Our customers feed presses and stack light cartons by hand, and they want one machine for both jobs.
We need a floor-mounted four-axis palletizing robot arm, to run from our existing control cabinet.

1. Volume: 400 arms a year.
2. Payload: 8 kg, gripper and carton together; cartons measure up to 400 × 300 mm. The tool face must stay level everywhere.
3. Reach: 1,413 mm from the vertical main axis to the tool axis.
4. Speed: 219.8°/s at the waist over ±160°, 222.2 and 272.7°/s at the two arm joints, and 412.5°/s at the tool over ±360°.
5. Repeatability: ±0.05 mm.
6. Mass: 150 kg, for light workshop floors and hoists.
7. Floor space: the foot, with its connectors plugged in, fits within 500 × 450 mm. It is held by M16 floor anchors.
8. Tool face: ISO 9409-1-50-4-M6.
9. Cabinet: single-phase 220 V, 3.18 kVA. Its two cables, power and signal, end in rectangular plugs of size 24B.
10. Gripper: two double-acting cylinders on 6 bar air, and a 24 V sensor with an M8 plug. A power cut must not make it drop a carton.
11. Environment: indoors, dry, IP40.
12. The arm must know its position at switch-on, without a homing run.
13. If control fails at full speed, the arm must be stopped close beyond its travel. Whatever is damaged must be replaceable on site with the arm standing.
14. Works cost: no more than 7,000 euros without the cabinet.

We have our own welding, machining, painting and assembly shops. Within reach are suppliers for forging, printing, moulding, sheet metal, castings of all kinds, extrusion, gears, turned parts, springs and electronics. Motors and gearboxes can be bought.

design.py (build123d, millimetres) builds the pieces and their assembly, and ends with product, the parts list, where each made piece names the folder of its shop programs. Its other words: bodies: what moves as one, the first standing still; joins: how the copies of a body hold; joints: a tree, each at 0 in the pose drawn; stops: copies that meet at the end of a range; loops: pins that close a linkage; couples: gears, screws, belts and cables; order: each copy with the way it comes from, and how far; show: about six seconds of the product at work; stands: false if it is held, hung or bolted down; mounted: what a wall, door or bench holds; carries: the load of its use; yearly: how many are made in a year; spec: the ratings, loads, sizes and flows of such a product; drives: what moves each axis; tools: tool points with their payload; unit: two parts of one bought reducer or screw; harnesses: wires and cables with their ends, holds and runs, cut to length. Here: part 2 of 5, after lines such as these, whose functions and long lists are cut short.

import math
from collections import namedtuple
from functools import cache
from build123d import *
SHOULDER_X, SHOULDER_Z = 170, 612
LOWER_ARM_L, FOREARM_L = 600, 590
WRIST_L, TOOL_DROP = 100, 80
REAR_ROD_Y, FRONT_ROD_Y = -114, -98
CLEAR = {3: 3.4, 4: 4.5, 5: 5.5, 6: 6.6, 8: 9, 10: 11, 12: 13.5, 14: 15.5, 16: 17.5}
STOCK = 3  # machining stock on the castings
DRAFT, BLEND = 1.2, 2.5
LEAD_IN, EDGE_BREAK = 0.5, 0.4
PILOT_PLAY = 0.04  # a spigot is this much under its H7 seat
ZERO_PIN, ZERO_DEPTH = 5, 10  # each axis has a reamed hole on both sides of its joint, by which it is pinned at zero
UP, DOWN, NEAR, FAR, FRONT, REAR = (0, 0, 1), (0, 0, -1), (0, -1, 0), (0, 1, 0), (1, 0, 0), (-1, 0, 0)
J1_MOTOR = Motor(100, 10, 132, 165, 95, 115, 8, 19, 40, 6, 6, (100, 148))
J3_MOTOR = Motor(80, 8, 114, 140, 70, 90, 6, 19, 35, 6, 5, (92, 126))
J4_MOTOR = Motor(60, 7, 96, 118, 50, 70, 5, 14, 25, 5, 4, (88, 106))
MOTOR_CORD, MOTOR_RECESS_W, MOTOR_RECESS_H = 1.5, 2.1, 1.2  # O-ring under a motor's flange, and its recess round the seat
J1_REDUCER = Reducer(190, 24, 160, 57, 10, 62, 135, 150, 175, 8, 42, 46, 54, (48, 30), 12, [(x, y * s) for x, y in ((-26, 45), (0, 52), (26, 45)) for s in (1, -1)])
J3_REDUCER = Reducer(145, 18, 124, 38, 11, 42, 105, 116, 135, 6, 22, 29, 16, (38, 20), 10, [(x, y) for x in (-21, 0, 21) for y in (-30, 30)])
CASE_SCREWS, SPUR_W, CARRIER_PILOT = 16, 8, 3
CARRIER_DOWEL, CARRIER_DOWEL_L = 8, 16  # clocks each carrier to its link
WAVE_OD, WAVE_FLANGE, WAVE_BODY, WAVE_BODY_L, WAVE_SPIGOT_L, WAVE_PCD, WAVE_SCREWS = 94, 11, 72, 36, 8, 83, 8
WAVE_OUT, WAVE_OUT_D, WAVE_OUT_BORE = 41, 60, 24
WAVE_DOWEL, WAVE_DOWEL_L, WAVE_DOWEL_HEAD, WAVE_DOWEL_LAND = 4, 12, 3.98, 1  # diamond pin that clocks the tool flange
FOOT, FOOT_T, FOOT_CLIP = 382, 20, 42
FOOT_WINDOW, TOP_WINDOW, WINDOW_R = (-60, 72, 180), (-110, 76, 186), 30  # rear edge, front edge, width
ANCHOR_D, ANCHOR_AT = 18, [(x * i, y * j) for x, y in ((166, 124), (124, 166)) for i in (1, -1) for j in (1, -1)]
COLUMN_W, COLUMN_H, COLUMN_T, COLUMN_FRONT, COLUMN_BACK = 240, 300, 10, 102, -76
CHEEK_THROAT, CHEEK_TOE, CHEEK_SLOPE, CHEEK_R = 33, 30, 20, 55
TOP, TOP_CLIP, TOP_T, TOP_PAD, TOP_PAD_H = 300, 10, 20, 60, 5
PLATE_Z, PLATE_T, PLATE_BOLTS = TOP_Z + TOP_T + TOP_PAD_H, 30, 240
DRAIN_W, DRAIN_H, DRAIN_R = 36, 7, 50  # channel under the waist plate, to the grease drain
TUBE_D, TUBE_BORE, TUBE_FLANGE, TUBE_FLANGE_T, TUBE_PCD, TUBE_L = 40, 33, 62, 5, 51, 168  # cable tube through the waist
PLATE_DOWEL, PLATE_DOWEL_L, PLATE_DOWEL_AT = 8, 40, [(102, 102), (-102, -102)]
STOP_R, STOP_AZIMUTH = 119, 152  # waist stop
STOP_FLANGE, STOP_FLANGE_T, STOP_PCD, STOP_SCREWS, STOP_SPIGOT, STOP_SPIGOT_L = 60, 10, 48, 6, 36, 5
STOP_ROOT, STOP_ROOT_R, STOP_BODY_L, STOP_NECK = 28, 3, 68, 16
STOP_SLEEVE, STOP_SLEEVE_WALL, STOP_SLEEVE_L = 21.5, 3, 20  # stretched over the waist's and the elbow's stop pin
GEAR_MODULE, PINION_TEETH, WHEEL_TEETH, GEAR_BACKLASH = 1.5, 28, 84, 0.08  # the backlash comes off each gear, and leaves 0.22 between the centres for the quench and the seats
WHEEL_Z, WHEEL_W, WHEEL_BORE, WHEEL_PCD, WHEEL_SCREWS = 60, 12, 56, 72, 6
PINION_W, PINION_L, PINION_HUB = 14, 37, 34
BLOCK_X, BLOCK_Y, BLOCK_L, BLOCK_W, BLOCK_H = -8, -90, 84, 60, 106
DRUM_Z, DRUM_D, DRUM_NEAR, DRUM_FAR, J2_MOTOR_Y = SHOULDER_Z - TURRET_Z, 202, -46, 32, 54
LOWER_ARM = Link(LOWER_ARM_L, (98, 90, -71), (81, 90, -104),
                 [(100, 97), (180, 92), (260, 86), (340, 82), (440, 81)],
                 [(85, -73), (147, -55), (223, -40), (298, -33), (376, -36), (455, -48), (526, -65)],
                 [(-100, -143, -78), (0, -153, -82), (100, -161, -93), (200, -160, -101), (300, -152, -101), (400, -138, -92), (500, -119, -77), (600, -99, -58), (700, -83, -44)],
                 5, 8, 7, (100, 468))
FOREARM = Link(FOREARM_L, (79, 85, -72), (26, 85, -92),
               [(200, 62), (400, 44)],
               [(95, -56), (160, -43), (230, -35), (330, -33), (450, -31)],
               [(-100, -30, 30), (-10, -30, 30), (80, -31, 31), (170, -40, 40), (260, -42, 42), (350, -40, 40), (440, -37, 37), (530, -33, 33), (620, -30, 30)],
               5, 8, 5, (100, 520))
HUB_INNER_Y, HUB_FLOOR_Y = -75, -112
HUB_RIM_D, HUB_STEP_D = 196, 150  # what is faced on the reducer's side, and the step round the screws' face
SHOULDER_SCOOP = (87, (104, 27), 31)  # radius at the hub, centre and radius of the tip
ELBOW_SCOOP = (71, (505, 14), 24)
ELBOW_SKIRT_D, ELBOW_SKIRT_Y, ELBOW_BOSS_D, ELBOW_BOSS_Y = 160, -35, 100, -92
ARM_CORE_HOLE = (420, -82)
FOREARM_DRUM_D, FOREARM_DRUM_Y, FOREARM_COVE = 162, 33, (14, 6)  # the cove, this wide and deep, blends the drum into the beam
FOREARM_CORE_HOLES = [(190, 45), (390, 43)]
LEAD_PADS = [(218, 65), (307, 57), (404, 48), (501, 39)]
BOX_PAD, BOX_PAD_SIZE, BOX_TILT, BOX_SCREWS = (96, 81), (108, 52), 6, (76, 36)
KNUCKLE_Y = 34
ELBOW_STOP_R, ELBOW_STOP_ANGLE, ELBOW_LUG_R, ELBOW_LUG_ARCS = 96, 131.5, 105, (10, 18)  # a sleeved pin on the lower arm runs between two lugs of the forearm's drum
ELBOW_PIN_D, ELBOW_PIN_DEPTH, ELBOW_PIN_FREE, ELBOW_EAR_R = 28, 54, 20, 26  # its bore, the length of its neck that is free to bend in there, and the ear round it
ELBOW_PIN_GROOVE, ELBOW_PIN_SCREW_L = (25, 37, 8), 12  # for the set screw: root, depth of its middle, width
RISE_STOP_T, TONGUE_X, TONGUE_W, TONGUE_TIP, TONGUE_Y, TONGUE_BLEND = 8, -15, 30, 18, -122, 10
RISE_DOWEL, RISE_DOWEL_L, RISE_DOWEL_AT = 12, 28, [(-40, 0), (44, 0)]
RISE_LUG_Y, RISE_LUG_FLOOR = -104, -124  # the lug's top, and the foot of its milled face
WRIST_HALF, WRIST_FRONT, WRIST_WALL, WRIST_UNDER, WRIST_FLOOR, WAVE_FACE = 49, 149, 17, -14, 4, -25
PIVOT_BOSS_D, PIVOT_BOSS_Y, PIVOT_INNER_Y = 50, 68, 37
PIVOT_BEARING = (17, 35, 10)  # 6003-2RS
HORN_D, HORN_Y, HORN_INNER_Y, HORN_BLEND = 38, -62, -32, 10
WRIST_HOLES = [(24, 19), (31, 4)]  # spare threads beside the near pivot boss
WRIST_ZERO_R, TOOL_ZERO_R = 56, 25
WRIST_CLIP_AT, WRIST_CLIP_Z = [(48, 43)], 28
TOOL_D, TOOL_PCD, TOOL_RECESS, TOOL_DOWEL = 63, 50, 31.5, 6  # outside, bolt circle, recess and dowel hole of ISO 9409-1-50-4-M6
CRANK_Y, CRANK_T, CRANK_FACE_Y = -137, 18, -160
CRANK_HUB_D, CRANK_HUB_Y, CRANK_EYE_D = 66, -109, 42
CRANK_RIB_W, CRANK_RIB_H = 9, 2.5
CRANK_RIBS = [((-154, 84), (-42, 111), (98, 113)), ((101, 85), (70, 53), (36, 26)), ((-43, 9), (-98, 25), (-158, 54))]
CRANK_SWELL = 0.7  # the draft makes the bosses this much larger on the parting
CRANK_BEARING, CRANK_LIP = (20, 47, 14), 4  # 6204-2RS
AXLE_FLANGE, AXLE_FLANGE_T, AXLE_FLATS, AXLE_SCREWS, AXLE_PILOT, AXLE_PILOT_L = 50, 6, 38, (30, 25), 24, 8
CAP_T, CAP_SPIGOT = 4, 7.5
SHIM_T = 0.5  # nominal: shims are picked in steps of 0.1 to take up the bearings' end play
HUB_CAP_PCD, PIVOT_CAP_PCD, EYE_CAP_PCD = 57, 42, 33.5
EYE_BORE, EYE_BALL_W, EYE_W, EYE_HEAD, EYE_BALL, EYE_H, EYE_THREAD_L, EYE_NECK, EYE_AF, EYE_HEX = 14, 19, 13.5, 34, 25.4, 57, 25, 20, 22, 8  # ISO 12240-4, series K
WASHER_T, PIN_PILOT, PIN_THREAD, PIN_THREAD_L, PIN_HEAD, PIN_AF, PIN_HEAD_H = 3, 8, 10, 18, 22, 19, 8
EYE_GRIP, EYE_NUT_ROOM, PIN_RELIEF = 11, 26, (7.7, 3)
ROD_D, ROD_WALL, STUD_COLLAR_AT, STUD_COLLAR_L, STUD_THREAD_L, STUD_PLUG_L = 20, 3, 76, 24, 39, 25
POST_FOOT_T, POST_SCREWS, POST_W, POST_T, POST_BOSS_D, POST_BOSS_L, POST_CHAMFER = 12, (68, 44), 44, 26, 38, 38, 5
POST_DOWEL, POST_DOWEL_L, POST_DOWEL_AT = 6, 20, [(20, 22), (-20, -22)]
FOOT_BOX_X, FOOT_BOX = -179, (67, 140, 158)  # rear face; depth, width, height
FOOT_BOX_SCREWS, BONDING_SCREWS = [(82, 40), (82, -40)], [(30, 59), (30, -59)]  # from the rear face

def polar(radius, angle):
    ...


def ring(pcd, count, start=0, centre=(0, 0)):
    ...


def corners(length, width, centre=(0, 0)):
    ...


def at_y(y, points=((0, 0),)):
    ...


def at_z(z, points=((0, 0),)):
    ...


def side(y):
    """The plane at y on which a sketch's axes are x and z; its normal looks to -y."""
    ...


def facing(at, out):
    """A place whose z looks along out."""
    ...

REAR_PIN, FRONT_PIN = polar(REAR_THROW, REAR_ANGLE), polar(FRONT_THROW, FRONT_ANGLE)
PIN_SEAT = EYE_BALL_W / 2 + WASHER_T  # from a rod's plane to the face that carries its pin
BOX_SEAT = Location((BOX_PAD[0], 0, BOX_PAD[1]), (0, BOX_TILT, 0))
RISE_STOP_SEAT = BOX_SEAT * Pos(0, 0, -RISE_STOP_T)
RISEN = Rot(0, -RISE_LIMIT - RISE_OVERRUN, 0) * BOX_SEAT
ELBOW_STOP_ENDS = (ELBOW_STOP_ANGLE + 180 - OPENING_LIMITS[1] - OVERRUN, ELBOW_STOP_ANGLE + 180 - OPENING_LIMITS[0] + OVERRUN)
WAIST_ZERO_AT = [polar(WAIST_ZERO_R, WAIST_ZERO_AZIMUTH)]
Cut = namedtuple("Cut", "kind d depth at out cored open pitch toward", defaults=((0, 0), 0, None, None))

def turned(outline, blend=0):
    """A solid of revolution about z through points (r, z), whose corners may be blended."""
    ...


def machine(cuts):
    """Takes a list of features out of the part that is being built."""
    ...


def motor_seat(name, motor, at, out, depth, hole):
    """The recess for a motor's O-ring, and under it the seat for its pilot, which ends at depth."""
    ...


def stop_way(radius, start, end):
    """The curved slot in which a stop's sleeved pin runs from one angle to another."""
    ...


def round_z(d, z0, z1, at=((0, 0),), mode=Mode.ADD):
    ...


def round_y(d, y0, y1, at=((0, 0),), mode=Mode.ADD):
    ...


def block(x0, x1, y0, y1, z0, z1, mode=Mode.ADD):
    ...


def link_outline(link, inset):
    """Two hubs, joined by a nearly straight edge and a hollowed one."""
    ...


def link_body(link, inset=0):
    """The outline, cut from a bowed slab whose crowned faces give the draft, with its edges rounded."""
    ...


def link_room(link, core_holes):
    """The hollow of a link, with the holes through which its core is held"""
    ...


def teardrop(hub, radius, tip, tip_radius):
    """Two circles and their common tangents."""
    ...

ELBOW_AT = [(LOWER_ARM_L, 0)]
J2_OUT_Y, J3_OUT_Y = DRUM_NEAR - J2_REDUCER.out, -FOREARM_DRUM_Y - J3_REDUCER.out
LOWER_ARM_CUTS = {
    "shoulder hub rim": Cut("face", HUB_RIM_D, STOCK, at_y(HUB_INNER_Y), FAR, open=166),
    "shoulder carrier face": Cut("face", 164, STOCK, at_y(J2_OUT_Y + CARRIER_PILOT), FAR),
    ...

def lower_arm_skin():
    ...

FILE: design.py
@cache
def lower_arm_rooms():
    """The hollow with the shoulder scoop, the elbow scoop, and the rooms for the two reducers."""
    with BuildPart() as hollow:
        extrude(side(HUB_FLOOR_Y - 3) * teardrop((0, 0), *SHOULDER_SCOOP), amount=78.5, dir=NEAR)
        fillet(hollow.edges().group_by(Axis.Y)[-1], 6)
        round_y(HUB_STEP_D, HUB_FLOOR_Y - 1.5, HUB_FLOOR_Y - 3)
        add(link_room(LOWER_ARM, [ARM_CORE_HOLE]))
    with BuildPart() as scoop:
        extrude(side(ELBOW_BOSS_Y - STOCK - 0.5) * teardrop(ELBOW_AT[0], ELBOW_SCOOP[0] - 1, *ELBOW_SCOOP[1:]), amount=56, dir=NEAR)
        with Locations(facing((LOWER_ARM_L, ELBOW_BOSS_Y, 0), NEAR)):
            add(turned([(90, 0), (130, 0), (130, 13), (92, 13)]), mode=Mode.SUBTRACT)
            add(turned([(0, STOCK), (ELBOW_BOSS_D / 2 - 1, STOCK), (ELBOW_BOSS_D / 2, -6), (57, -6), (60, -11), (ELBOW_SCOOP[0] - 3, -11), (ELBOW_SCOOP[0], -8), (ELBOW_SCOOP[0], 58), (0, 58)]))
    with BuildPart() as shoulder:
        round_y(166, J2_OUT_Y + CARRIER_PILOT + STOCK, HUB_INNER_Y + 35)
    with BuildPart() as elbow:
        round_y(130, J3_OUT_Y + CARRIER_PILOT + STOCK, ELBOW_SKIRT_Y, ELBOW_AT)
        round_y(142, ELBOW_SKIRT_Y - 21, ELBOW_SKIRT_Y + 35, ELBOW_AT)
    return hollow.part, scoop.part, shoulder.part, elbow.part


def make_lower_arm():
    with BuildPart() as arm:
        add(lower_arm_skin())
        add(lower_arm_rooms(), mode=Mode.SUBTRACT)
        machine(LOWER_ARM_CUTS)
    return arm.part


KNUCKLE_AT = [(FOREARM_L, 0)]
ELBOW_WAY_Y, ELBOW_LUG_FOOT = ELBOW_SKIRT_Y + STOP_SLEEVE_L + 2, 12  # the floor of the stop pin's way in the drum's lugs, and their far foot
BOX_UP = tuple(Plane(BOX_SEAT).z_dir)
FOREARM_CUTS = {
    "drum face": Cut("face", FOREARM_DRUM_D + 2, STOCK, at_y(-FOREARM_DRUM_Y), NEAR, open=J3_REDUCER.spigot - 2 * STOCK),
    "elbow reducer seat": Cut("fit", J3_REDUCER.spigot, 14, at_y(-FOREARM_DRUM_Y), NEAR, open=J3_REDUCER.spigot - 2 * STOCK),
    "elbow case screws": Cut("tap", 6, 14, at_y(-FOREARM_DRUM_Y, ring(J3_REDUCER.pcd, CASE_SCREWS, 180 / CASE_SCREWS)), NEAR),
    "elbow zero hole": Cut("ream", ZERO_PIN, FOREARM_DRUM_Y + 1, at_y(-FOREARM_DRUM_Y, [(0, -ELBOW_STOP_R)]), NEAR),
    "knuckle, near face": Cut("face", 44, STOCK, at_y(-KNUCKLE_Y, KNUCKLE_AT), NEAR),
    "wrist shaft bore": Cut("ream", PIVOT_BEARING[0], 2 * KNUCKLE_Y + STOCK, at_y(-KNUCKLE_Y, KNUCKLE_AT), NEAR),
    "motor face": Cut("face", FOREARM_DRUM_D + 2, STOCK, at_y(FOREARM_DRUM_Y + 1), FAR, open=J3_MOTOR.pilot - 2 * STOCK),
    **motor_seat("elbow", J3_MOTOR, (0, FOREARM_DRUM_Y + 1, 0), FAR, 23, J3_MOTOR.pilot - 2 * STOCK),
    "elbow motor screws": Cut("tap", 6, 14, at_y(FOREARM_DRUM_Y + 1, ring(J3_MOTOR.pcd, 4, 45)), FAR),
    "elbow grease filler": Cut("tap through", 10, 22, at_y(FOREARM_DRUM_Y + 1, [(0, 50)]), FAR, pitch=1),
    "knuckle, far face": Cut("face", 44, STOCK, at_y(KNUCKLE_Y, KNUCKLE_AT), FAR),
    **{f"core hole boss {k}": Cut("face", 48, STOCK, at_y(y, [(x, 0)]), FAR) for k, (x, y) in enumerate(FOREARM_CORE_HOLES, 1)},
    "core cover screws": Cut("tap through", 3, 10, [at for x, y in FOREARM_CORE_HOLES for at in at_y(y, ring(EYE_CAP_PCD, 4, 0, (x, 0)))], FAR),
    "lead clip screws": Cut("tap through", 4, 11, [(x, 0, z) for x, z in LEAD_PADS[1:3]], UP),
    "spare clip threads": Cut("tap through", 4, 11, [(x, 0, z) for x, z in LEAD_PADS[::3]], UP),
    "shaft set screw": Cut("tap through", 6, 19, at_z(FOREARM.tip[0] + 0.5, KNUCKLE_AT), UP),
    "box pad": Cut("face", 126, STOCK, [tuple(RISE_STOP_SEAT.position)], BOX_UP),
    "rise stop dowels": Cut("fit", RISE_DOWEL, RISE_DOWEL_L - RISE_STOP_T + 0.5, [tuple((RISE_STOP_SEAT * Pos(at)).position) for at in RISE_DOWEL_AT], BOX_UP),
    "box screws": Cut("tap", 5, 12, [tuple((RISE_STOP_SEAT * Pos(x, y)).position) for x, y in corners(*BOX_SCREWS) if x < 0], BOX_UP),
    "valve screws": Cut("tap", 5, 12, [tuple((RISE_STOP_SEAT * Pos(x, y)).position) for x, y in corners(*BOX_SCREWS) if x > 0], BOX_UP),
}


@cache
def forearm_skin():
    with BuildPart() as drum:
        round_y(FOREARM_DRUM_D, -FOREARM_DRUM_Y - STOCK, FOREARM_DRUM_Y + 1 + STOCK)
        fillet(drum.edges().filter_by(GeomType.CIRCLE), 5)
    with BuildPart() as cove:
        with BuildSketch():
            rim, (wide, deep) = FOREARM_DRUM_D / 2 - 1, FOREARM_COVE
            with BuildLine():
                near, far = [TangentArc((rim + wide, way * (FOREARM_DRUM_Y - 1 - deep)), (rim, way * (FOREARM_DRUM_Y - 1)), tangent=REAR) for way in (-1, 1)]
                for end in (0, 1):
                    Line(near @ end, far @ end)
            make_face()
        revolve(axis=Axis.Y)
        extrude(side(0) * link_outline(FOREARM, FOREARM.edge - 2), amount=FOREARM_DRUM_Y, both=True, mode=Mode.INTERSECT)
    with BuildPart() as lugs:  # between which the elbow's stop pin runs
        with BuildSketch(side(0)) as outline:
            upper, lower = ELBOW_STOP_ENDS[0] - 5, ELBOW_STOP_ENDS[1] + 5
            Polygon((-20, 72), polar(ELBOW_LUG_R, upper - ELBOW_LUG_ARCS[0]), polar(ELBOW_LUG_R, upper), (-79, 10), align=None)
            Polygon((-24, -70), polar(ELBOW_LUG_R, lower), polar(ELBOW_LUG_R, lower + ELBOW_LUG_ARCS[1]), (22, -70), align=None)
            fillet(outline.vertices().filter_by(lambda corner: Vector(corner).length > FOREARM_DRUM_D / 2), BLEND)
        extrude(amount=FOREARM_DRUM_Y, both=True)
        with Locations(facing((0, 0, 0), FAR)):  # their far sides slope down to the drum
            add(turned([(0, -40), (ELBOW_LUG_R, -40), (ELBOW_LUG_R, ELBOW_WAY_Y + 3), (FOREARM_DRUM_D / 2 - 2, ELBOW_LUG_FOOT), (0, ELBOW_LUG_FOOT)]), mode=Mode.INTERSECT)
        split(bisect_by=Plane(origin=(10, ELBOW_WAY_Y, -ELBOW_STOP_R), z_dir=(1, 1, -0.05)), keep=Keep.BOTTOM)
        for way in (1, -1):
            split(bisect_by=Plane(origin=(0, -FOREARM_DRUM_Y, 0), z_dir=(0, *polar(1, way * DRAFT))), keep=Keep.TOP)
    with BuildPart() as skin:
        add(link_body(FOREARM))
        add(drum.part)
        add(cove.part)
        add(lugs.part)
        round_y(32, -KNUCKLE_Y - STOCK, KNUCKLE_Y + STOCK, KNUCKLE_AT)
        for x, y in FOREARM_CORE_HOLES:
            round_y(CRANK_EYE_D + 2, y + STOCK, y - 8, [(x, 0)])
        for x, z in LEAD_PADS:
            with BuildSketch(Plane.XY.offset(z - 9)):
                with Locations((x, 0)):
                    SlotOverall(44, 24, rotation=90)
            extrude(amount=9, taper=20)
        with BuildSketch(Plane(RISE_STOP_SEAT).offset(STOCK)):
            RectangleRounded(*BOX_PAD_SIZE, 8)
        with BuildSketch(Plane(BOX_SEAT).offset(-23)):
            RectangleRounded(BOX_PAD_SIZE[0] + 8, BOX_PAD_SIZE[1] + 2.8, 8)
        loft(ruled=True)
    return skin.part


@cache
def forearm_rooms():
    """The hollow of the beam, and the elbow's grease room"""
    seat, pilot = J3_REDUCER.spigot / 2 - STOCK, J3_MOTOR.pilot / 2 - STOCK
    with BuildPart() as grease:
        with Locations(facing((0, 0, 0), FAR)):
            add(turned([(0, -70), (seat, -70), (seat, -13), (seat + 10, -6), (seat + 10, 8), (seat + 6, 12), (pilot, 12), (pilot, 70), (0, 70)], BLEND))
    with BuildPart() as hollow:
        add(link_room(FOREARM, FOREARM_CORE_HOLES))
        with BuildSketch(side(0)):  # the top is solid round the rise stop's front dowel
            Polygon((90, 38), (148, 38), (176, 66), (90, 80), align=None)
        extrude(amount=50, both=True, mode=Mode.SUBTRACT)
    return hollow.part, grease.part


def make_forearm():
    with BuildPart() as arm:
        add(forearm_skin())
        add(forearm_rooms(), mode=Mode.SUBTRACT)
        machine(FOREARM_CUTS)
        extrude(side(ELBOW_WAY_Y) * stop_way(ELBOW_STOP_R, *ELBOW_STOP_ENDS), amount=FOREARM_DRUM_Y, dir=NEAR, mode=Mode.SUBTRACT)
    return arm.part


ELBOW_PIN_R, ELBOW_PIN_CORNER = (ELBOW_PIN_D - PILOT_PLAY) / 2, (STOP_NECK / 2, -ELBOW_PIN_FREE)
ELBOW_PIN_OUTSIDE = [(ELBOW_PIN_R - 1, -ELBOW_PIN_DEPTH), (ELBOW_PIN_R, 1 - ELBOW_PIN_DEPTH), (ELBOW_PIN_R, -ELBOW_PIN_FREE), ELBOW_PIN_CORNER,
                     (STOP_NECK / 2, STOP_SLEEVE_L - 1), (STOP_NECK / 2 - 1, STOP_SLEEVE_L)]
ELBOW_GROOVE_ENDS = [way * ELBOW_PIN_GROOVE[2] / 2 - ELBOW_PIN_GROOVE[1] for way in (-1, 1)]


def make_elbow_stop_pin():
    """z = 0 is the mouth of its bore. It bears the drive's peak torque (4.3 kN, 290 MPa) unharmed; a crash at full speed (70 J) bends its soft neck
    some 14 degrees at 9 to 15 kN, and it is then drawn out past the forearm's drum and changed"""
    with BuildPart() as pin:
        with BuildSketch(Plane.XZ) as section:
            Polygon((0, -ELBOW_PIN_DEPTH), *ELBOW_PIN_OUTSIDE, (0, STOP_SLEEVE_L), align=None)
            fillet(section.vertices().sort_by_distance(ELBOW_PIN_CORNER)[0], STOP_ROOT_R)
        revolve(axis=Axis.Z)
        add(sleeve(ELBOW_PIN_GROOVE[0], ELBOW_PIN_D, *ELBOW_GROOVE_ENDS), mode=Mode.SUBTRACT)
    return pin.part


RISE_STOP_CUTS = {
    "front dowel": Cut("ream", RISE_DOWEL, RISE_STOP_T, at_z(RISE_STOP_T, RISE_DOWEL_AT[1:]), UP),
    "rear dowel": Cut("slot", RISE_DOWEL, RISE_STOP_T + 0.5, at_z(RISE_STOP_T, RISE_DOWEL_AT[:1]), UP, toward=(*RISE_DOWEL_AT[1], RISE_STOP_T)),
    "screws": Cut("drill", CLEAR[5], RISE_STOP_T, at_z(RISE_STOP_T, corners(*BOX_SCREWS)), UP),
}


def make_rise_stop():
    """Its tongue meets the crank, so the elbow's torque returns through the rear rod and spares the front one. It bears the drive's peak torque (4.8 kN, 310 MPa)
    unharmed; a crash at full speed (70 J) bends it edgewise at 8 to 11 kN within 5 degrees of rise, and it is then changed"""
    root = -BOX_PAD_SIZE[1] / 2
    with BuildPart() as stop:
        with BuildSketch() as outline:
            RectangleRounded(*BOX_PAD_SIZE, 6)
            Polygon((TONGUE_X, 0), (TONGUE_X, TONGUE_Y), (TONGUE_X + TONGUE_TIP, TONGUE_Y), (TONGUE_X + TONGUE_W, root - 2 * TONGUE_BLEND), (TONGUE_X + TONGUE_W, 0), align=None)
            fillet(outline.vertices().sort_by_distance((TONGUE_X + TONGUE_W / 2, root))[:2], TONGUE_BLEND)
            fillet(outline.vertices().group_by(Axis.Y)[0], 2)
        extrude(amount=RISE_STOP_T)
        machine(RISE_STOP_CUTS)
    return stop.part


# ================================================================ wrist housing
J4_AT = [(WRIST_L, 0)]
PIVOT_BORE_L, WAVE_SEAT_L = PIVOT_BOSS_Y - PIVOT_INNER_Y, WAVE_SPIGOT_L + 4
WRIST_CUTS = {
    "gear unit face": Cut("face", WAVE_OD + 6, STOCK, at_z(WAVE_FACE, J4_AT), DOWN, open=WAVE_BODY - 2 * STOCK),
    "gear unit seat": Cut("fit", WAVE_BODY, WAVE_SEAT_L, at_z(WAVE_FACE, J4_AT), DOWN, (WAVE_BODY - 2 * STOCK, WAVE_SEAT_L - STOCK), J4_MOTOR.pilot - 2 * STOCK),
    "motor seat": Cut("fit", J4_MOTOR.pilot, WRIST_FLOOR - WAVE_FACE + STOCK, at_z(WAVE_FACE, J4_AT), DOWN, (WAVE_BODY - 2 * STOCK, WAVE_SEAT_L), J4_MOTOR.pilot - 2 * STOCK),
    "gear unit screws": Cut("tap", 5, 11, at_z(WAVE_FACE, ring(WAVE_PCD, WAVE_SCREWS, 180 / WAVE_SCREWS, J4_AT[0])), DOWN),
    "flange zero hole": Cut("dowel", ZERO_PIN, ZERO_DEPTH, at_z(WRIST_UNDER, [(WRIST_L - WRIST_ZERO_R, 0)]), DOWN),
    "near pivot boss": Cut("face", PIVOT_BOSS_D + 4, STOCK, at_y(-PIVOT_BOSS_Y), NEAR),
    "near bearing seat": Cut("fit", PIVOT_BEARING[1], PIVOT_BORE_L + 1, at_y(-PIVOT_BOSS_Y), NEAR, open=PIVOT_BEARING[1] - 2 * STOCK),
    "near cap screws": Cut("tap", 3, 7, at_y(-PIVOT_BOSS_Y, ring(PIVOT_CAP_PCD, 4)), NEAR),
    "spare threads": Cut("tap", 3, 6, at_y(-WRIST_HALF, WRIST_HOLES), NEAR),
    "horn boss": Cut("face", HORN_D + 4, STOCK, at_y(HORN_Y, [FRONT_PIN]), NEAR),
    "horn pin seat": Cut("fit", EYE_BORE, PIN_PILOT + 1, at_y(HORN_Y, [FRONT_PIN]), NEAR),
    "horn pin thread": Cut("tap through", PIN_THREAD, HORN_INNER_Y - HORN_Y, at_y(HORN_Y, [FRONT_PIN]), NEAR),
    "far pivot boss": Cut("face", PIVOT_BOSS_D + 4, STOCK, at_y(PIVOT_BOSS_Y), FAR),
    "far bearing seat": Cut("fit", PIVOT_BEARING[1], PIVOT_BORE_L + 1, at_y(PIVOT_BOSS_Y), FAR, open=PIVOT_BEARING[1] - 2 * STOCK),
    "far cap screws": Cut("tap", 3, 7, at_y(PIVOT_BOSS_Y, ring(PIVOT_CAP_PCD, 4)), FAR),
    "motor face": Cut("pad", 72, 6, at_z(WRIST_FLOOR, J4_AT), UP, open=J4_MOTOR.pilot),
    "motor ring": Cut("seat", J4_MOTOR.pilot + 2 * MOTOR_RECESS_W, MOTOR_RECESS_H, at_z(WRIST_FLOOR, J4_AT), UP),
    "motor screws": Cut("tap", 5, 11, at_z(WRIST_FLOOR, ring(J4_MOTOR.pcd, 4, 45, J4_AT[0])), UP),
    "lead clip screw": Cut("tap", 4, 9, at_z(WRIST_CLIP_Z, WRIST_CLIP_AT), UP),
}


@cache
def wrist_skin():
    with BuildPart() as skin:
        with BuildSketch(mode=Mode.PRIVATE) as plan:
            with Locations((WRIST_FRONT / 2, 0)):
                Rectangle(WRIST_FRONT, 2 * WRIST_HALF)
            fillet(plan.vertices().group_by(Axis.X)[-1], 18)
        extrude(plan.sketch, amount=FRONT_PIN[1] + HORN_D, taper=DRAFT)
        extrude(plan.sketch, amount=WRIST_UNDER, taper=DRAFT)
        fillet(skin.edges().group_by(Axis.Z)[0], 2)
        round_y(HORN_D, HORN_Y - STOCK, -HORN_Y, [FRONT_PIN])
        fillet(skin.edges(Select.NEW), HORN_BLEND)
        split(bisect_by=Plane.XY.offset(FRONT_PIN[1]), keep=Keep.BOTTOM)
        with BuildSketch(side(80)):  # the horn sweeps up from the pivot
            with BuildLine():
                sweep_up = Spline((-5, 18), (24, 27), (55, 42), (80, 65), (100, 97), (110, 112))
                Polyline(sweep_up @ 1, (-5, 112), sweep_up @ 0)
            make_face()
        extrude(amount=160, mode=Mode.SUBTRACT)
        with BuildSketch(Plane.YZ.offset(-5)):  # and the front wall falls away to the far side
            with BuildLine():
                fall = Spline((-33, 112), (-30, 84), (-20, 58), (0, 35), (25, 22), (52, 18))
                Polyline(fall @ 1, (80, 18), (80, 112), fall @ 0)
            make_face()
        extrude(amount=160, mode=Mode.SUBTRACT)
        round_y(PIVOT_BOSS_D, -PIVOT_BOSS_Y - STOCK, PIVOT_BOSS_Y + STOCK)
        with Locations(*at_z(0, J4_AT)):
            add(turned([(0, WRIST_UNDER + 3), (WAVE_OD / 2 + 1, WRIST_UNDER + 3), (WAVE_OD / 2 + 0.4, WAVE_FACE - STOCK), (0, WAVE_FACE - STOCK)]))
        with BuildSketch(Plane.XY.offset(WRIST_FLOOR + 1.5)) as room:  # room for the motor, narrower where the wall carries the horn
            front = WRIST_FRONT - WRIST_WALL
            Polygon((-50, -PIVOT_INNER_Y), (58, -PIVOT_INNER_Y), (70, HORN_INNER_Y), (front, HORN_INNER_Y), (front, PIVOT_INNER_Y), (-50, PIVOT_INNER_Y), align=None)
            fillet(room.vertices(), 8)
        extrude(amount=120, taper=-DRAFT, mode=Mode.SUBTRACT)
        with BuildSketch(Plane.XY.offset(WRIST_FLOOR + 1.5)):  # and the fork for the forearm's knuckle
            RectangleRounded(72, 2 * PIVOT_INNER_Y, 8)
        extrude(amount=-40, taper=-DRAFT, mode=Mode.SUBTRACT)
        round_y(HORN_D, HORN_Y - STOCK, HORN_INNER_Y, [FRONT_PIN])
        fillet(skin.edges().sort_by_distance((PIVOT_BOSS_D / 2, -WRIST_HALF, 0))[:2], BLEND)
        with Locations(*at_z(0, WRIST_CLIP_AT)):
            add(turned([(0, 12), (5.4, 12), (5, WRIST_CLIP_Z), (0, WRIST_CLIP_Z)]))
    return skin.part


@cache
def wrist_rooms():
    seat, pilot, step = WAVE_BODY / 2 - STOCK, J4_MOTOR.pilot / 2 - STOCK, WAVE_FACE + WAVE_SEAT_L - STOCK
    with BuildPart() as drive:
        with Locations(*at_z(0, J4_AT)):
            add(turned([(0, WAVE_FACE - 28), (seat, WAVE_FACE - 28), (seat, step), (pilot, step), (pilot, WRIST_FLOOR + 25), (0, WRIST_FLOOR + 25)]))
    with BuildPart() as pivot:
        round_y(PIVOT_BEARING[1] - 2 * STOCK, -PIVOT_BOSS_Y - 30, PIVOT_BOSS_Y + 30)
    return drive.part, pivot.part


def make_wrist_housing():
    with BuildPart() as wrist:
        add(wrist_skin())
        add(wrist_rooms(), mode=Mode.SUBTRACT)
        machine(WRIST_CUTS)
    return wrist.part


# ================================================================ bell crank
CRANK_EYES = [(REAR_PIN, REAR_ROD_Y - PIN_SEAT), (FRONT_PIN, FRONT_ROD_Y - PIN_SEAT)]
CRANK_CUTS = {
    "hub, outer face": Cut("face", CRANK_HUB_D + 4, STOCK, at_y(CRANK_FACE_Y), NEAR, open=40),
    "eyes, outer face": Cut("face", CRANK_EYE_D + 4, STOCK, at_y(CRANK_FACE_Y, [REAR_PIN, FRONT_PIN]), NEAR),
    "bearing seat": Cut("fit", CRANK_BEARING[1], CRANK_HUB_Y - CRANK_LIP - CRANK_FACE_Y, at_y(CRANK_FACE_Y), NEAR, open=40),
    **{f"nut room {k}": Cut("seat", EYE_NUT_ROOM, y - EYE_GRIP - CRANK_FACE_Y, at_y(CRANK_FACE_Y, [pin]), NEAR) for k, (pin, y) in enumerate(CRANK_EYES, 1)},
    "pin bores": Cut("fit", EYE_BORE, EYE_GRIP + 1, [(x, y - EYE_GRIP, z) for (x, z), y in CRANK_EYES], NEAR),
    "hub cap screws": Cut("tap", 3, 7, at_y(CRANK_FACE_Y, ring(HUB_CAP_PCD, 4)), NEAR),
    "eye cap screws": Cut("tap", 3, 7, at_y(CRANK_FACE_Y, ring(EYE_CAP_PCD, 4, 0, REAR_PIN) + ring(EYE_CAP_PCD, 4, 0, FRONT_PIN)), NEAR),
    **{f"eye {k}, inner face": Cut("face", CRANK_EYE_D + 4, STOCK, at_y(y, [pin]), FAR) for k, (pin, y) in enumerate(CRANK_EYES, 1)},
}


@cache
def crank_skin():
    with BuildPart() as skin:
        with BuildSketch(side(CRANK_Y), mode=Mode.PRIVATE) as frame:
            with BuildLine():
                top = ThreePointArc((-194, 83), (-40, 126), (134, 121))
                front = ThreePointArc((141, 103), (88, 50), (6, -14))
                rear = ThreePointArc((-4, -13), (-108, 15), (-196, 61))
                for a, b in ((top, front), (front, rear), (rear, top)):
                    Line(a @ 1, b @ 0)
            make_face()
            fillet(frame.vertices(), 7)
        with BuildSketch(side(CRANK_Y), mode=Mode.PRIVATE) as opening:
            with BuildLine():
                ThreePointArc((-160, 68), (-48, 96), (100, 101))
                ThreePointArc((100, 101), (56, 58), (-3, 11))
                ThreePointArc((-3, 11), (-85, 33), (-160, 68))
            make_face()
            fillet(opening.vertices(), 8)
        for way in (1, -1):  # the outer and the inner half, each drafted from the parting
            with BuildPart() as half:
                extrude(frame.sketch, amount=way * CRANK_T / 2, taper=3)
                extrude(opening.sketch, amount=way * CRANK_T / 2, taper=-3, mode=Mode.SUBTRACT)
                fillet(half.edges().group_by(lambda edge: round(abs(edge.center().Y - CRANK_Y)))[-1], 5)
                with BuildSketch(side(CRANK_Y - way * CRANK_T / 2)):  # a rib along each bar
                    for rib in CRANK_RIBS:
                        SlotArc(Edge.make_three_point_arc(*rib), CRANK_RIB_W)
                extrude(amount=way * CRANK_RIB_H, taper=30)
                fillet(half.edges(Select.LAST).group_by(lambda edge: round(abs(edge.center().Y - CRANK_Y)))[0], 2)
                for at, d, inner in [((0, 0), CRANK_HUB_D, CRANK_HUB_Y), *[(pin, CRANK_EYE_D, y + STOCK) for pin, y in CRANK_EYES]]:
                    with BuildSketch(side(CRANK_Y)):
                        with Locations(Location(at, 90)):
                            Circle(d / 2 + CRANK_SWELL)
                    extrude(amount=CRANK_Y - (CRANK_FACE_Y - STOCK if way > 0 else inner), taper=DRAFT)
                    fillet(half.edges(Select.NEW).filter_by(lambda edge: abs(edge.center().Y - CRANK_Y) > 0.1), 4)
        with BuildSketch(RISEN * side(CRANK_Y).location) as lug:  # the rise stop's lug, on the inside of the top bar
            Polygon((TONGUE_X + STOCK, -RISE_STOP_T), (TONGUE_X + STOCK, 14), (TONGUE_X - 34, 30), (TONGUE_X - 42, 14), (TONGUE_X - STOCK, -RISE_STOP_T), align=None)
            fillet(lug.vertices(), 3)
        extrude(amount=CRANK_Y - RISE_LUG_Y, taper=DRAFT)
        with BuildSketch(side(CRANK_Y)):  # the bar is thickened under it
            SlotArc(Edge.make_three_point_arc((-40, 111), (10, 116), (60, 117)), 24)
        extrude(amount=CRANK_Y - RISE_LUG_FLOOR + 0.5, taper=3)
        fillet(skin.edges(Select.LAST).filter_by(lambda edge: abs(edge.bounding_box().min.Y - RISE_LUG_FLOOR + 0.5) < 0.01) - skin.edges(Select.NEW), 3)
    return skin.part


@cache
def crank_rooms():
    with BuildPart() as bore:
        round_y(40, CRANK_FACE_Y - 28, CRANK_HUB_Y + 25)
    return (bore.part,)


def make_bell_crank():
    with BuildPart() as crank:
        add(crank_skin())
        add(crank_rooms(), mode=Mode.SUBTRACT)
        machine(CRANK_CUTS)
        with Locations(RISEN):
            block(TONGUE_X, TONGUE_X + 2 * STOCK, RISE_LUG_FLOOR, 0, -20, 24, Mode.SUBTRACT)
    return crank.part


# ================================================================ pedestal
def clipped_square(size, clip):
    with BuildSketch() as square:
        Rectangle(size, size)
        chamfer(square.vertices(), clip)
    return square.sketch


FOOT_CUTS = {"box screws": Cut("tap through", 6, FOOT_T, at_z(FOOT_T, [(FOOT_BOX_X + x, y) for x, y in FOOT_BOX_SCREWS + BONDING_SCREWS]), UP)}


def window(rear, front, width):
    with Locations(((rear + front) / 2, 0)):
        RectangleRounded(front - rear, width, WINDOW_R, mode=Mode.SUBTRACT)


def foot_outline():
    with BuildSketch() as outline:
        add(clipped_square(FOOT, FOOT_CLIP))
        window(*FOOT_WINDOW)
        with Locations(*ANCHOR_AT):  # for M16 floor anchors
            Circle(ANCHOR_D / 2, mode=Mode.SUBTRACT)
    return outline.sketch


def make_foot_plate():
    with BuildPart() as foot:
        extrude(foot_outline(), amount=FOOT_T)
        chamfer(foot.faces().filter_by(Plane.XY).edges(), EDGE_BREAK)
        machine(FOOT_CUTS)
    return foot.part


def make_column_cheek():
    rise = CHEEK_TOE + (CHEEK_THROAT - COLUMN_BACK) * math.tan(math.radians(CHEEK_SLOPE))
    front = COLUMN_FRONT - COLUMN_T
    with BuildPart() as cheek:
        with BuildSketch() as outline:
            Polygon((COLUMN_BACK, 0), (front, 0), (front, COLUMN_H), (COLUMN_BACK, COLUMN_H), (COLUMN_BACK, COLUMN_H - CHEEK_TOE),
                    (CHEEK_THROAT, COLUMN_H - rise), (CHEEK_THROAT, rise), (COLUMN_BACK, CHEEK_TOE), align=None)
            fillet(outline.vertices().group_by(Axis.X)[1], CHEEK_R)
        extrude(amount=COLUMN_T)
    return cheek.part


def make_column_front():
    with BuildPart() as front:
        block(-COLUMN_W / 2, COLUMN_W / 2, 0, COLUMN_H, 0, COLUMN_T)
    return front.part

J1_OUT_AT, STOP_AT = [(-y, x) for x, y in J1_REDUCER.out_at], [polar(STOP_R, STOP_AZIMUTH)]
TOP_CUTS = {
    "plate bolts": Cut("tap through", 16, TOP_T, at_z(TOP_T, corners(PLATE_BOLTS, PLATE_BOLTS)), UP),
    "plate dowels": Cut("ream", PLATE_DOWEL, TOP_T, at_z(TOP_T, PLATE_DOWEL_AT), UP),
}
TOP_SINK = Cut("sink", TOP_CUTS["plate bolts"].d + 2 * LEAD_IN, 0, at_z(0, corners(PLATE_BOLTS, PLATE_BOLTS)), DOWN)


def top_outline():
    with BuildSketch() as outline:
        add(clipped_square(TOP, TOP_CLIP))
        window(*TOP_WINDOW)
        with Locations(*STOP_AT):  # the stop pin is changed through here
            Circle((STOP_FLANGE + 3) / 2, mode=Mode.SUBTRACT)
    return outline.sketch


def make_column_top():
    with BuildPart() as top:
        extrude(top_outline(), amount=TOP_T)
        chamfer(top.faces().filter_by(Plane.XY).edges(), EDGE_BREAK)
        machine({"thread mouths": TOP_SINK, **TOP_CUTS})
    return top.part


def make_column_pad():
    """Lies on a corner of the column's top, whose middle is the origin."""
    with BuildPart() as pad:
        with BuildSketch() as outline:
            with Locations((PLATE_BOLTS / 2, PLATE_BOLTS / 2)):
                Rectangle(TOP_PAD, TOP_PAD)
            chamfer(outline.vertices().sort_by_distance((0, 0, 0))[-1], TOP_CLIP)
        extrude(amount=TOP_PAD_H)
        round_z(CLEAR[16], 0, TOP_PAD_H, corners(PLATE_BOLTS, PLATE_BOLTS)[:1], Mode.SUBTRACT)
        round_z(PLATE_DOWEL + 2, 0, TOP_PAD_H, PLATE_DOWEL_AT[:1], Mode.SUBTRACT)
    return pad.part


PLATE_BOLT_SEAT = 26
PLATE_CUTS = {
    "carrier screw heads": Cut("seat", 20, 13, at_z(0, J1_OUT_AT), DOWN),
    "tube screws": Cut("tap", 4, 9, at_z(0, ring(TUBE_PCD, 3, 90)), DOWN),
    "tube seat": Cut("fit", TUBE_D, PLATE_T - CARRIER_PILOT + 0.5, at_z(0), DOWN),
    "tube ring lead-in": Cut("ramp", TUBE_D, 2, at_z(0), DOWN),
    "stop pin": Cut("fit", STOP_SPIGOT, PLATE_T + 0.3, at_z(0, STOP_AT), DOWN),
    "stop screws": Cut("tap", 6, 12, at_z(0, ring(STOP_PCD, STOP_SCREWS, 0, STOP_AT[0])), DOWN),
    "plate dowels": Cut("dowel", PLATE_DOWEL, PLATE_DOWEL_L - TOP_T - TOP_PAD_H + 0.5, at_z(0, PLATE_DOWEL_AT), DOWN),
    "carrier seat": Cut("fit", J1_REDUCER.carrier, CARRIER_PILOT, at_z(PLATE_T), UP),
    "carrier dowel": Cut("slot", CARRIER_DOWEL, CARRIER_DOWEL_L / 2 + 0.5, [(-J1_REDUCER.dowel_at[1], J1_REDUCER.dowel_at[0], PLATE_T - CARRIER_PILOT)], UP, toward=(0, 0, PLATE_T - CARRIER_PILOT)),
    "waist zero hole": Cut("dowel", ZERO_PIN, ZERO_DEPTH, at_z(PLATE_T, WAIST_ZERO_AT), UP),
    "plate bolt heads": Cut("seat", PLATE_BOLT_SEAT, 17, at_z(PLATE_T, corners(PLATE_BOLTS, PLATE_BOLTS)), UP),
    "plate bolt rims": Cut("sink", PLATE_BOLT_SEAT + 2 * EDGE_BREAK, 0, at_z(PLATE_T, corners(PLATE_BOLTS, PLATE_BOLTS)), UP),
    "plate bolts": Cut("drill", CLEAR[16], PLATE_T - 17, at_z(PLATE_T - 17, corners(PLATE_BOLTS, PLATE_BOLTS)), UP),
    "carrier screws": Cut("drill", CLEAR[12], PLATE_T - CARRIER_PILOT - 13, at_z(PLATE_T - CARRIER_PILOT, J1_OUT_AT), UP),
    "grease drain": Cut("tap through", 10, PLATE_T - CARRIER_PILOT - DRAIN_H, at_z(PLATE_T - CARRIER_PILOT, [(0, -DRAIN_R)]), UP, pitch=1),
}


def make_waist_plate():
    with BuildPart() as plate:
        extrude(clipped_square(TOP, TOP_CLIP), amount=PLATE_T)
        chamfer(plate.faces().filter_by(Plane.XY).edges(), EDGE_BREAK)
        with BuildSketch():
            SlotCenterPoint((0, -TOP / 2), (0, -DRAIN_R), DRAIN_W)
        extrude(amount=DRAIN_H, mode=Mode.SUBTRACT)
        machine(PLATE_CUTS)
    return plate.part


TUBE_GROOVE = (36.8, 12, 3)  # for an O-ring 36 x 2: root, start, width
TUBE_OUTSIDE = [(TUBE_FLANGE / 2 - 0.5, -TUBE_FLANGE_T), (TUBE_FLANGE / 2, 0.5 - TUBE_FLANGE_T), (TUBE_FLANGE / 2, 0), ((TUBE_D - PILOT_PLAY) / 2, 0),
                ((TUBE_D - PILOT_PLAY) / 2, TUBE_L - 2.5), (TUBE_D / 2 - 1, TUBE_L)]
TUBE_INSIDE = [(TUBE_BORE / 2 + 2, TUBE_L), (TUBE_BORE / 2, TUBE_L - 4), (TUBE_BORE / 2, 4 - TUBE_FLANGE_T), (TUBE_BORE / 2 + 2, -TUBE_FLANGE_T)]
TUBE_CUTS = {"screws": Cut("drill", CLEAR[4], TUBE_FLANGE_T, at_z(-TUBE_FLANGE_T, ring(TUBE_PCD, 3, 90)), DOWN)}


def make_cable_tube():
    root, start, width = TUBE_GROOVE
    with BuildPart() as tube:
        add(turned(TUBE_OUTSIDE + TUBE_INSIDE))
        add(sleeve(root, TUBE_D + 2, start, start + width), mode=Mode.SUBTRACT)
        machine(TUBE_CUTS)
    return tube.part


def sleeve(bore, outside, z0, z1):
    return turned([(bore / 2, z0), (outside / 2, z0), (outside / 2, z1), (bore / 2, z1)])


STOP_TIP, STOP_PILOT_R = STOP_BODY_L + STOP_SLEEVE_L, (STOP_SPIGOT - PILOT_PLAY) / 2
STOP_CORNER = (STOP_ROOT / 2, STOP_SPIGOT_L)
STOP_OUTSIDE = [(STOP_FLANGE / 2 - 1, -STOP_FLANGE_T), (STOP_FLANGE / 2, 1 - STOP_FLANGE_T), (STOP_FLANGE / 2, 0), (STOP_PILOT_R, 0), (STOP_PILOT_R, STOP_SPIGOT_L - LEAD_IN),
                (STOP_PILOT_R - LEAD_IN, STOP_SPIGOT_L), STOP_CORNER, (STOP_ROOT / 2, 16), (STOP_NECK / 2, STOP_BODY_L), (STOP_NECK / 2, STOP_TIP - 1), (STOP_NECK / 2 - 1, STOP_TIP)]
STOP_CUTS = {"screws": Cut("drill", CLEAR[6], STOP_FLANGE_T, at_z(-STOP_FLANGE_T, ring(STOP_PCD, STOP_SCREWS)), DOWN)}


def make_stop_pin():
    """Meets an end of the turret's channel. It bears the drive's peak torque (8.3 kN, 280 MPa) unharmed; a crash at full speed (310 J) bends
    its soft taper some 20 degrees at about 23 kN, and it is then changed from below"""
    with BuildPart() as pin:
        with BuildSketch(Plane.XZ) as section:
            Polygon((0, -STOP_FLANGE_T), *STOP_OUTSIDE, (0, STOP_TIP), align=None)
            fillet(section.vertices().sort_by_distance(STOP_CORNER)[0], STOP_ROOT_R)
        revolve(axis=Axis.Z)
        machine(STOP_CUTS)
    return pin.part


def make_stop_sleeve():
    return sleeve(STOP_SLEEVE - 2 * STOP_SLEEVE_WALL, STOP_SLEEVE, 0, STOP_SLEEVE_L)


# ================================================================ first stage of the waist
def gear_outline(teeth):
    """Involute teeth of 20 degrees, one of them on +x."""
    pitch = GEAR_MODULE * teeth / 2
    base, root, tip = pitch * math.cos(math.radians(20)), pitch - 1.25 * GEAR_MODULE, pitch + GEAR_MODULE

    def half_angle(radius):
        roll = [math.tan(a) - a for a in (math.radians(20), math.acos(min(base / radius, 1)))]
        return math.degrees((math.pi * GEAR_MODULE / 2 - GEAR_BACKLASH) / (2 * pitch) + roll[0] - roll[1])

    foot = max(base, root)
    flank = (foot, (foot + tip) / 2, tip)
    with BuildLine() as tooth:
        rising = ThreePointArc(*[polar(r, -half_angle(r)) for r in flank])
        falling = ThreePointArc(*[polar(r, half_angle(r)) for r in flank[::-1]])
        Line(rising @ 1, falling @ 0)
        floor = [polar(root, half_angle(foot)), polar(root, 360 / teeth - half_angle(foot))] if foot > root else []
        Polyline(falling @ 1, *floor, polar(foot, 360 / teeth - half_angle(foot)))
    with BuildSketch() as gear:
        make_face([edge.rotate(Axis.Z, 360 * k / teeth) for k in range(teeth) for edge in tooth.edges()])
    return gear.sketch


def keyway(motor, z0, z1):
    """Cuts the hub's keyway for a motor's key, on +x."""
    block(0, keyway_top(motor), -motor.key / 2, motor.key / 2, z0, z1, Mode.SUBTRACT)


def keyway_top(motor):
    return (motor.shaft + motor.key) / 2 - 0.2  # DIN 6885


WHEEL_CUTS = {
    "screw heads": Cut("seat", 10, 5.5, at_z(WHEEL_W, ring(WHEEL_PCD, WHEEL_SCREWS)), UP),
    "screws": Cut("drill", CLEAR[5], WHEEL_W - 5.5, at_z(WHEEL_W - 5.5, ring(WHEEL_PCD, WHEEL_SCREWS)), UP),
}


def led_in_bore(d, length):
    """A through bore with a lead-in at both ends."""
    return turned([(0, 0), (d / 2 + LEAD_IN, 0), (d / 2, LEAD_IN), (d / 2, length - LEAD_IN), (d / 2 + LEAD_IN, length), (0, length)])


def make_waist_wheel():
    with BuildPart() as wheel:
        extrude(gear_outline(WHEEL_TEETH), amount=WHEEL_W)
        add(led_in_bore(WHEEL_BORE, WHEEL_W), mode=Mode.SUBTRACT)
        machine(WHEEL_CUTS)
    return wheel.part


def make_waist_pinion():
    with BuildPart() as pinion:
        extrude(gear_outline(PINION_TEETH), amount=PINION_W)
        round_z(PINION_HUB, PINION_W, PINION_L)
        add(led_in_bore(J1_MOTOR.shaft, PINION_L), mode=Mode.SUBTRACT)
        keyway(J1_MOTOR, 0, PINION_L)
    return pinion.part


# ================================================================ levelling linkage
POST_AT = (SHOULDER_X + REAR_PIN[0], REAR_ROD_Y + PIN_SEAT, BLOCK_H + POST_FOOT_T)
POST_H = DRUM_Z + REAR_PIN[1] - POST_AT[2]
POST_FOOT_CUTS = {
    "screw heads": Cut("seat", 11, 6.5, at_z(POST_FOOT_T, corners(*POST_SCREWS)), UP),
    "screws": Cut("drill", CLEAR[6], POST_FOOT_T - 6.5, at_z(POST_FOOT_T - 6.5, corners(*POST_SCREWS)), UP),
    "dowels": Cut("ream", POST_DOWEL, POST_FOOT_T, at_z(POST_FOOT_T, POST_DOWEL_AT), UP),
}
POST_CUTS = {
    "pin seat": Cut("fit", EYE_BORE, PIN_PILOT + 1, at_z(0, [(0, POST_H)]), UP),
    "pin thread": Cut("tap through", PIN_THREAD, POST_BOSS_L, at_z(0, [(0, POST_H)]), UP),
}


def make_post_foot():
    with BuildPart() as foot:
        with BuildSketch():
            RectangleRounded(BLOCK_L + 2, BLOCK_W + 2, 4)
        extrude(amount=POST_FOOT_T)
        machine(POST_FOOT_CUTS)
    return foot.part


def post_outline():
    taper = math.degrees(math.atan((POST_W - POST_BOSS_D) / 2 / POST_H))
    with BuildSketch() as outline:
        with BuildLine():
            head = CenterArc((0, POST_H), POST_BOSS_D / 2, taper, 180 - 2 * taper)
            Polyline(head @ 1, (-POST_W / 2, 0), (POST_W / 2, 0), head @ 0)
        make_face()
    return outline.sketch


def make_rod_post():
    """z = 0 is the face that carries the pin, y the height above its foot."""
    with BuildPart() as post:
        extrude(post_outline(), amount=POST_T, dir=DOWN)
        chamfer(post.edges().group_by(Axis.Z)[-1], POST_CHAMFER)
        round_z(POST_BOSS_D - 2, -POST_T, -POST_BOSS_L, [(0, POST_H)])
        machine(POST_CUTS)
    return post.part


AXLE_SHOULDER = ELBOW_BOSS_Y - CRANK_HUB_Y + CRANK_LIP
AXLE_END = ELBOW_BOSS_Y - CRANK_FACE_Y - CAP_SPIGOT - SHIM_T
CRANK_SPACER_L = AXLE_END - AXLE_SHOULDER - 2 * CRANK_BEARING[2]
AXLE_OUTSIDE = [((AXLE_PILOT - PILOT_PLAY) / 2 - LEAD_IN, -AXLE_PILOT_L), ((AXLE_PILOT - PILOT_PLAY) / 2, LEAD_IN - AXLE_PILOT_L), ((AXLE_PILOT - PILOT_PLAY) / 2, 0),
                (AXLE_FLANGE / 2, 0), (AXLE_FLANGE / 2, AXLE_FLANGE_T - 0.5), (AXLE_FLANGE / 2 - 0.5, AXLE_FLANGE_T), (14.5, AXLE_FLANGE_T), (13, AXLE_FLANGE_T + 1.5), (13, AXLE_SHOULDER),
                (CRANK_BEARING[0] / 2, AXLE_SHOULDER), (CRANK_BEARING[0] / 2, AXLE_END - 1.5), (CRANK_BEARING[0] / 2 - LEAD_IN, AXLE_END - 0.5)]
AXLE_CUTS = {
    "fixing screws": Cut("drill", CLEAR[5], AXLE_FLANGE_T, at_z(0, corners(*AXLE_SCREWS)), DOWN),
    "end screw": Cut("tap", 6, 14, at_z(AXLE_END - 0.5), UP),
}


def make_stub_axle():
    """Its flange lies between the two rows of the elbow's hub screws, and is screwed on from outside."""
    with BuildPart() as axle:
        add(turned([(0, -AXLE_PILOT_L), *AXLE_OUTSIDE, (0, AXLE_END - 0.5)]))
        Box(2 * AXLE_FLANGE, AXLE_FLATS, 2 * AXLE_END, mode=Mode.INTERSECT)
        machine(AXLE_CUTS)
    return axle.part


# spacers: bore, outside, length
CRANK_SPACER = (CRANK_BEARING[0] + 0.2, 26, CRANK_SPACER_L)
PIVOT_BEARING_Y = PIVOT_BOSS_Y - CAP_SPIGOT - SHIM_T - PIVOT_BEARING[2]
WRIST_SPACER = (PIVOT_BEARING[0] + 0.2, 20, PIVOT_BEARING_Y - KNUCKLE_Y)  # stays inside the lip of the bearing's seal
BALL_SPACER = (EYE_BORE + 0.2, 19, WASHER_T)
HORN_SPACER_L = HORN_Y - FRONT_ROD_Y - EYE_BALL_W / 2
HORN_SPACER_OUTSIDE = [(15, 0), (15, HORN_SPACER_L - 8), (BALL_SPACER[1] / 2, HORN_SPACER_L)]


def make_crank_spacer():
    return sleeve(*CRANK_SPACER[:2], 0, CRANK_SPACER[2])


def make_wrist_spacer():
    return sleeve(*WRIST_SPACER[:2], 0, WRIST_SPACER[2])


def make_ball_spacer():
    return sleeve(*BALL_SPACER[:2], 0, BALL_SPACER[2])


def make_horn_spacer():
    return turned([(BALL_SPACER[0] / 2, 0), *HORN_SPACER_OUTSIDE, (BALL_SPACER[0] / 2, HORN_SPACER_L)])


def pin_outside(spacer):
    """A shoulder pin, from its head to its tip; z = 0 is under the head."""
    shank, r = EYE_BALL_W + spacer + PIN_PILOT, (EYE_BORE - PILOT_PLAY) / 2
    tip = shank + PIN_THREAD_L
    return [(PIN_AF / 2 - 0.5, -PIN_HEAD_H), (PIN_HEAD / 2, 1 - PIN_HEAD_H), (PIN_HEAD / 2, 0), (r, 0), (r, shank - LEAD_IN), (r - LEAD_IN, shank),
            (PIN_THREAD / 2, shank), (PIN_THREAD / 2, tip - 1), (PIN_THREAD / 2 - 1, tip)]


PIN_CUTS = {"centre hole": Cut("sink", 7, 0, at_z(-PIN_HEAD_H), DOWN)}


def shoulder_pin(spacer):
    outside = pin_outside(spacer)
    with BuildPart() as pin:
        add(turned([(0, outside[0][1]), *outside, (0, outside[-1][1])]))
        with BuildSketch():
            Circle(PIN_HEAD)
            RegularPolygon(PIN_AF / 2, 6, major_radius=False, mode=Mode.SUBTRACT)
        extrude(amount=-PIN_HEAD_H, mode=Mode.SUBTRACT)
        add(sleeve(PIN_RELIEF[0], PIN_HEAD, outside[-3][1], outside[-3][1] + PIN_RELIEF[1]), mode=Mode.SUBTRACT)
        machine(PIN_CUTS)
    return pin.part


def make_rod_pin():
    return shoulder_pin(WASHER_T)


def make_horn_pin():
    return shoulder_pin(HORN_SPACER_L)


STUD_AF, STUD_FLAT_L, STUD_RELIEF, STUD_PLUG_D = 17, 16, (11, 4), ROD_D - 2 * ROD_WALL - 0.3
STUD_OUTSIDE = [(STUD_PLUG_D / 2 - 1, -STUD_COLLAR_L - STUD_PLUG_L), (STUD_PLUG_D / 2, 1 - STUD_COLLAR_L - STUD_PLUG_L), (STUD_PLUG_D / 2, -STUD_COLLAR_L), (ROD_D / 2, -STUD_COLLAR_L),
                (ROD_D / 2, -1), (ROD_D / 2 - 1, 0), (EYE_BORE / 2, 0), (EYE_BORE / 2, STUD_THREAD_L - 1.5), (EYE_BORE / 2 - 1.5, STUD_THREAD_L)]
ROD_TUBE_AT = STUD_COLLAR_AT + STUD_COLLAR_L


def make_rod_stud():
    """The threaded end of a tie rod, with spanner flats; one end of each rod is cut left-hand."""
    with BuildPart() as stud:
        add(turned([(0, STUD_OUTSIDE[0][1]), *STUD_OUTSIDE, (0, STUD_THREAD_L)]))
        add(sleeve(STUD_RELIEF[0], ROD_D, 0, STUD_RELIEF[1]), mode=Mode.SUBTRACT)
        for way in (1, -1):
            block(-ROD_D, ROD_D, way * STUD_AF / 2, way * ROD_D, -STUD_FLAT_L, 0, Mode.SUBTRACT)
    return stud.part


def make_rear_rod_tube():
    return sleeve(ROD_D - 2 * ROD_WALL, ROD_D, 0, LOWER_ARM_L - 2 * ROD_TUBE_AT)


def make_front_rod_tube():
    return sleeve(ROD_D - 2 * ROD_WALL, ROD_D, 0, FOREARM_L - 2 * ROD_TUBE_AT)


def cap_cuts(pcd):
    at = at_z(CAP_T, ring(pcd, 4))
    return {"screws": Cut("drill", CLEAR[3], CAP_T, at, UP), "screw heads": Cut("sink", 6.8, 0, at, UP)}


def cap_outside(d, bearing):
    spigot = bearing[1] / 2 - 0.05
    return [(spigot - LEAD_IN, -CAP_SPIGOT), (spigot, LEAD_IN - CAP_SPIGOT), (spigot, 0), (d / 2, 0), (d / 2, CAP_T)]


def cap_recess(bearing):
    return bearing[1] - 5


def bearing_cap(d, pcd, bearing):
    """Its spigot bears on the bearing's outer ring through a shim."""
    with BuildPart() as cap:
        add(turned([(0, -CAP_SPIGOT), *cap_outside(d, bearing), (0, CAP_T)]))
        round_z(cap_recess(bearing), -CAP_SPIGOT, 0, mode=Mode.SUBTRACT)
        machine(cap_cuts(pcd))
    return cap.part


def make_crank_cap():
    return bearing_cap(CRANK_HUB_D, HUB_CAP_PCD, CRANK_BEARING)


def make_pivot_cap():
    return bearing_cap(PIVOT_BOSS_D, PIVOT_CAP_PCD, PIVOT_BEARING)


def make_eye_cap():
    """Covers the nuts in the crank's eyes, and the core holes of the arms."""
    with BuildPart() as cap:
        round_z(CRANK_EYE_D, 0, CAP_T)
        machine(cap_cuts(EYE_CAP_PCD))
    return cap.part


SHAFT_HALF, SHAFT_GROOVE = PIVOT_BEARING_Y + PIVOT_BEARING[2], (15, 8)  # the groove takes the set screw's tip
SHAFT_OUTSIDE = [(PIVOT_BEARING[0] / 2 - LEAD_IN, -SHAFT_HALF), (PIVOT_BEARING[0] / 2, 1 - SHAFT_HALF), (PIVOT_BEARING[0] / 2, SHAFT_HALF - 1), (PIVOT_BEARING[0] / 2 - LEAD_IN, SHAFT_HALF)]


def make_wrist_shaft():
    with BuildPart() as shaft:
        add(turned([(0, -SHAFT_HALF), *SHAFT_OUTSIDE, (0, SHAFT_HALF)]))
        add(sleeve(SHAFT_GROOVE[0], PIVOT_BEARING[1], -SHAFT_GROOVE[1] / 2, SHAFT_GROOVE[1] / 2), mode=Mode.SUBTRACT)
    return shaft.part


TOOL_T, TOOL_PILOT_L = TOOL_DROP + WAVE_FACE - WAVE_OUT, 4
TOOL_OUTSIDE = [(TOOL_D / 2 - 1.5, 0), (TOOL_D / 2, 1.5), (TOOL_D / 2, TOOL_T - 0.5), (TOOL_D / 2 - 0.5, TOOL_T), ((WAVE_OUT_BORE - PILOT_PLAY) / 2, TOOL_T),
                ((WAVE_OUT_BORE - PILOT_PLAY) / 2, TOOL_T + TOOL_PILOT_L - LEAD_IN), (WAVE_OUT_BORE / 2 - LEAD_IN, TOOL_T + TOOL_PILOT_L)]
TOOL_RECESS_CUT, WAVE_DOWEL_AT = Cut("fit", TOOL_RECESS, 6, at_z(0), DOWN), ring(TOOL_PCD, 1, 90)
TOOL_SCREW_SEAT = 8
TOOL_CUTS = {
    "screw heads": Cut("seat", TOOL_SCREW_SEAT, 5, at_z(0, ring(TOOL_PCD, 8, 22.5)), DOWN),
    "screw head rims": Cut("sink", TOOL_SCREW_SEAT + 2 * EDGE_BREAK, 0, at_z(0, ring(TOOL_PCD, 8, 22.5)), DOWN),
    "screws": Cut("drill", CLEAR[4], TOOL_T - 5, at_z(5, ring(TOOL_PCD, 8, 22.5)), DOWN),
    "tool screws": Cut("tap through", 6, TOOL_T, at_z(0, ring(TOOL_PCD, 4, 45)), DOWN),
    "tool dowel": Cut("ream", TOOL_DOWEL, TOOL_T, at_z(0, ring(TOOL_PCD, 1)), DOWN),
    "drive dowel": Cut("dowel", WAVE_DOWEL, WAVE_DOWEL_L / 2 + 0.5, at_z(TOOL_T, WAVE_DOWEL_AT), UP),
    "flange zero hole": Cut("ream", ZERO_PIN, TOOL_T, at_z(0, [(0, -TOOL_ZERO_R)]), DOWN),
}


def make_tool_flange():
    with BuildPart() as flange:
        add(turned([(0, 0), *TOOL_OUTSIDE, (0, TOOL_T + TOOL_PILOT_L)]))
        machine({"recess": TOOL_RECESS_CUT, **TOOL_CUTS})
    return flange.part
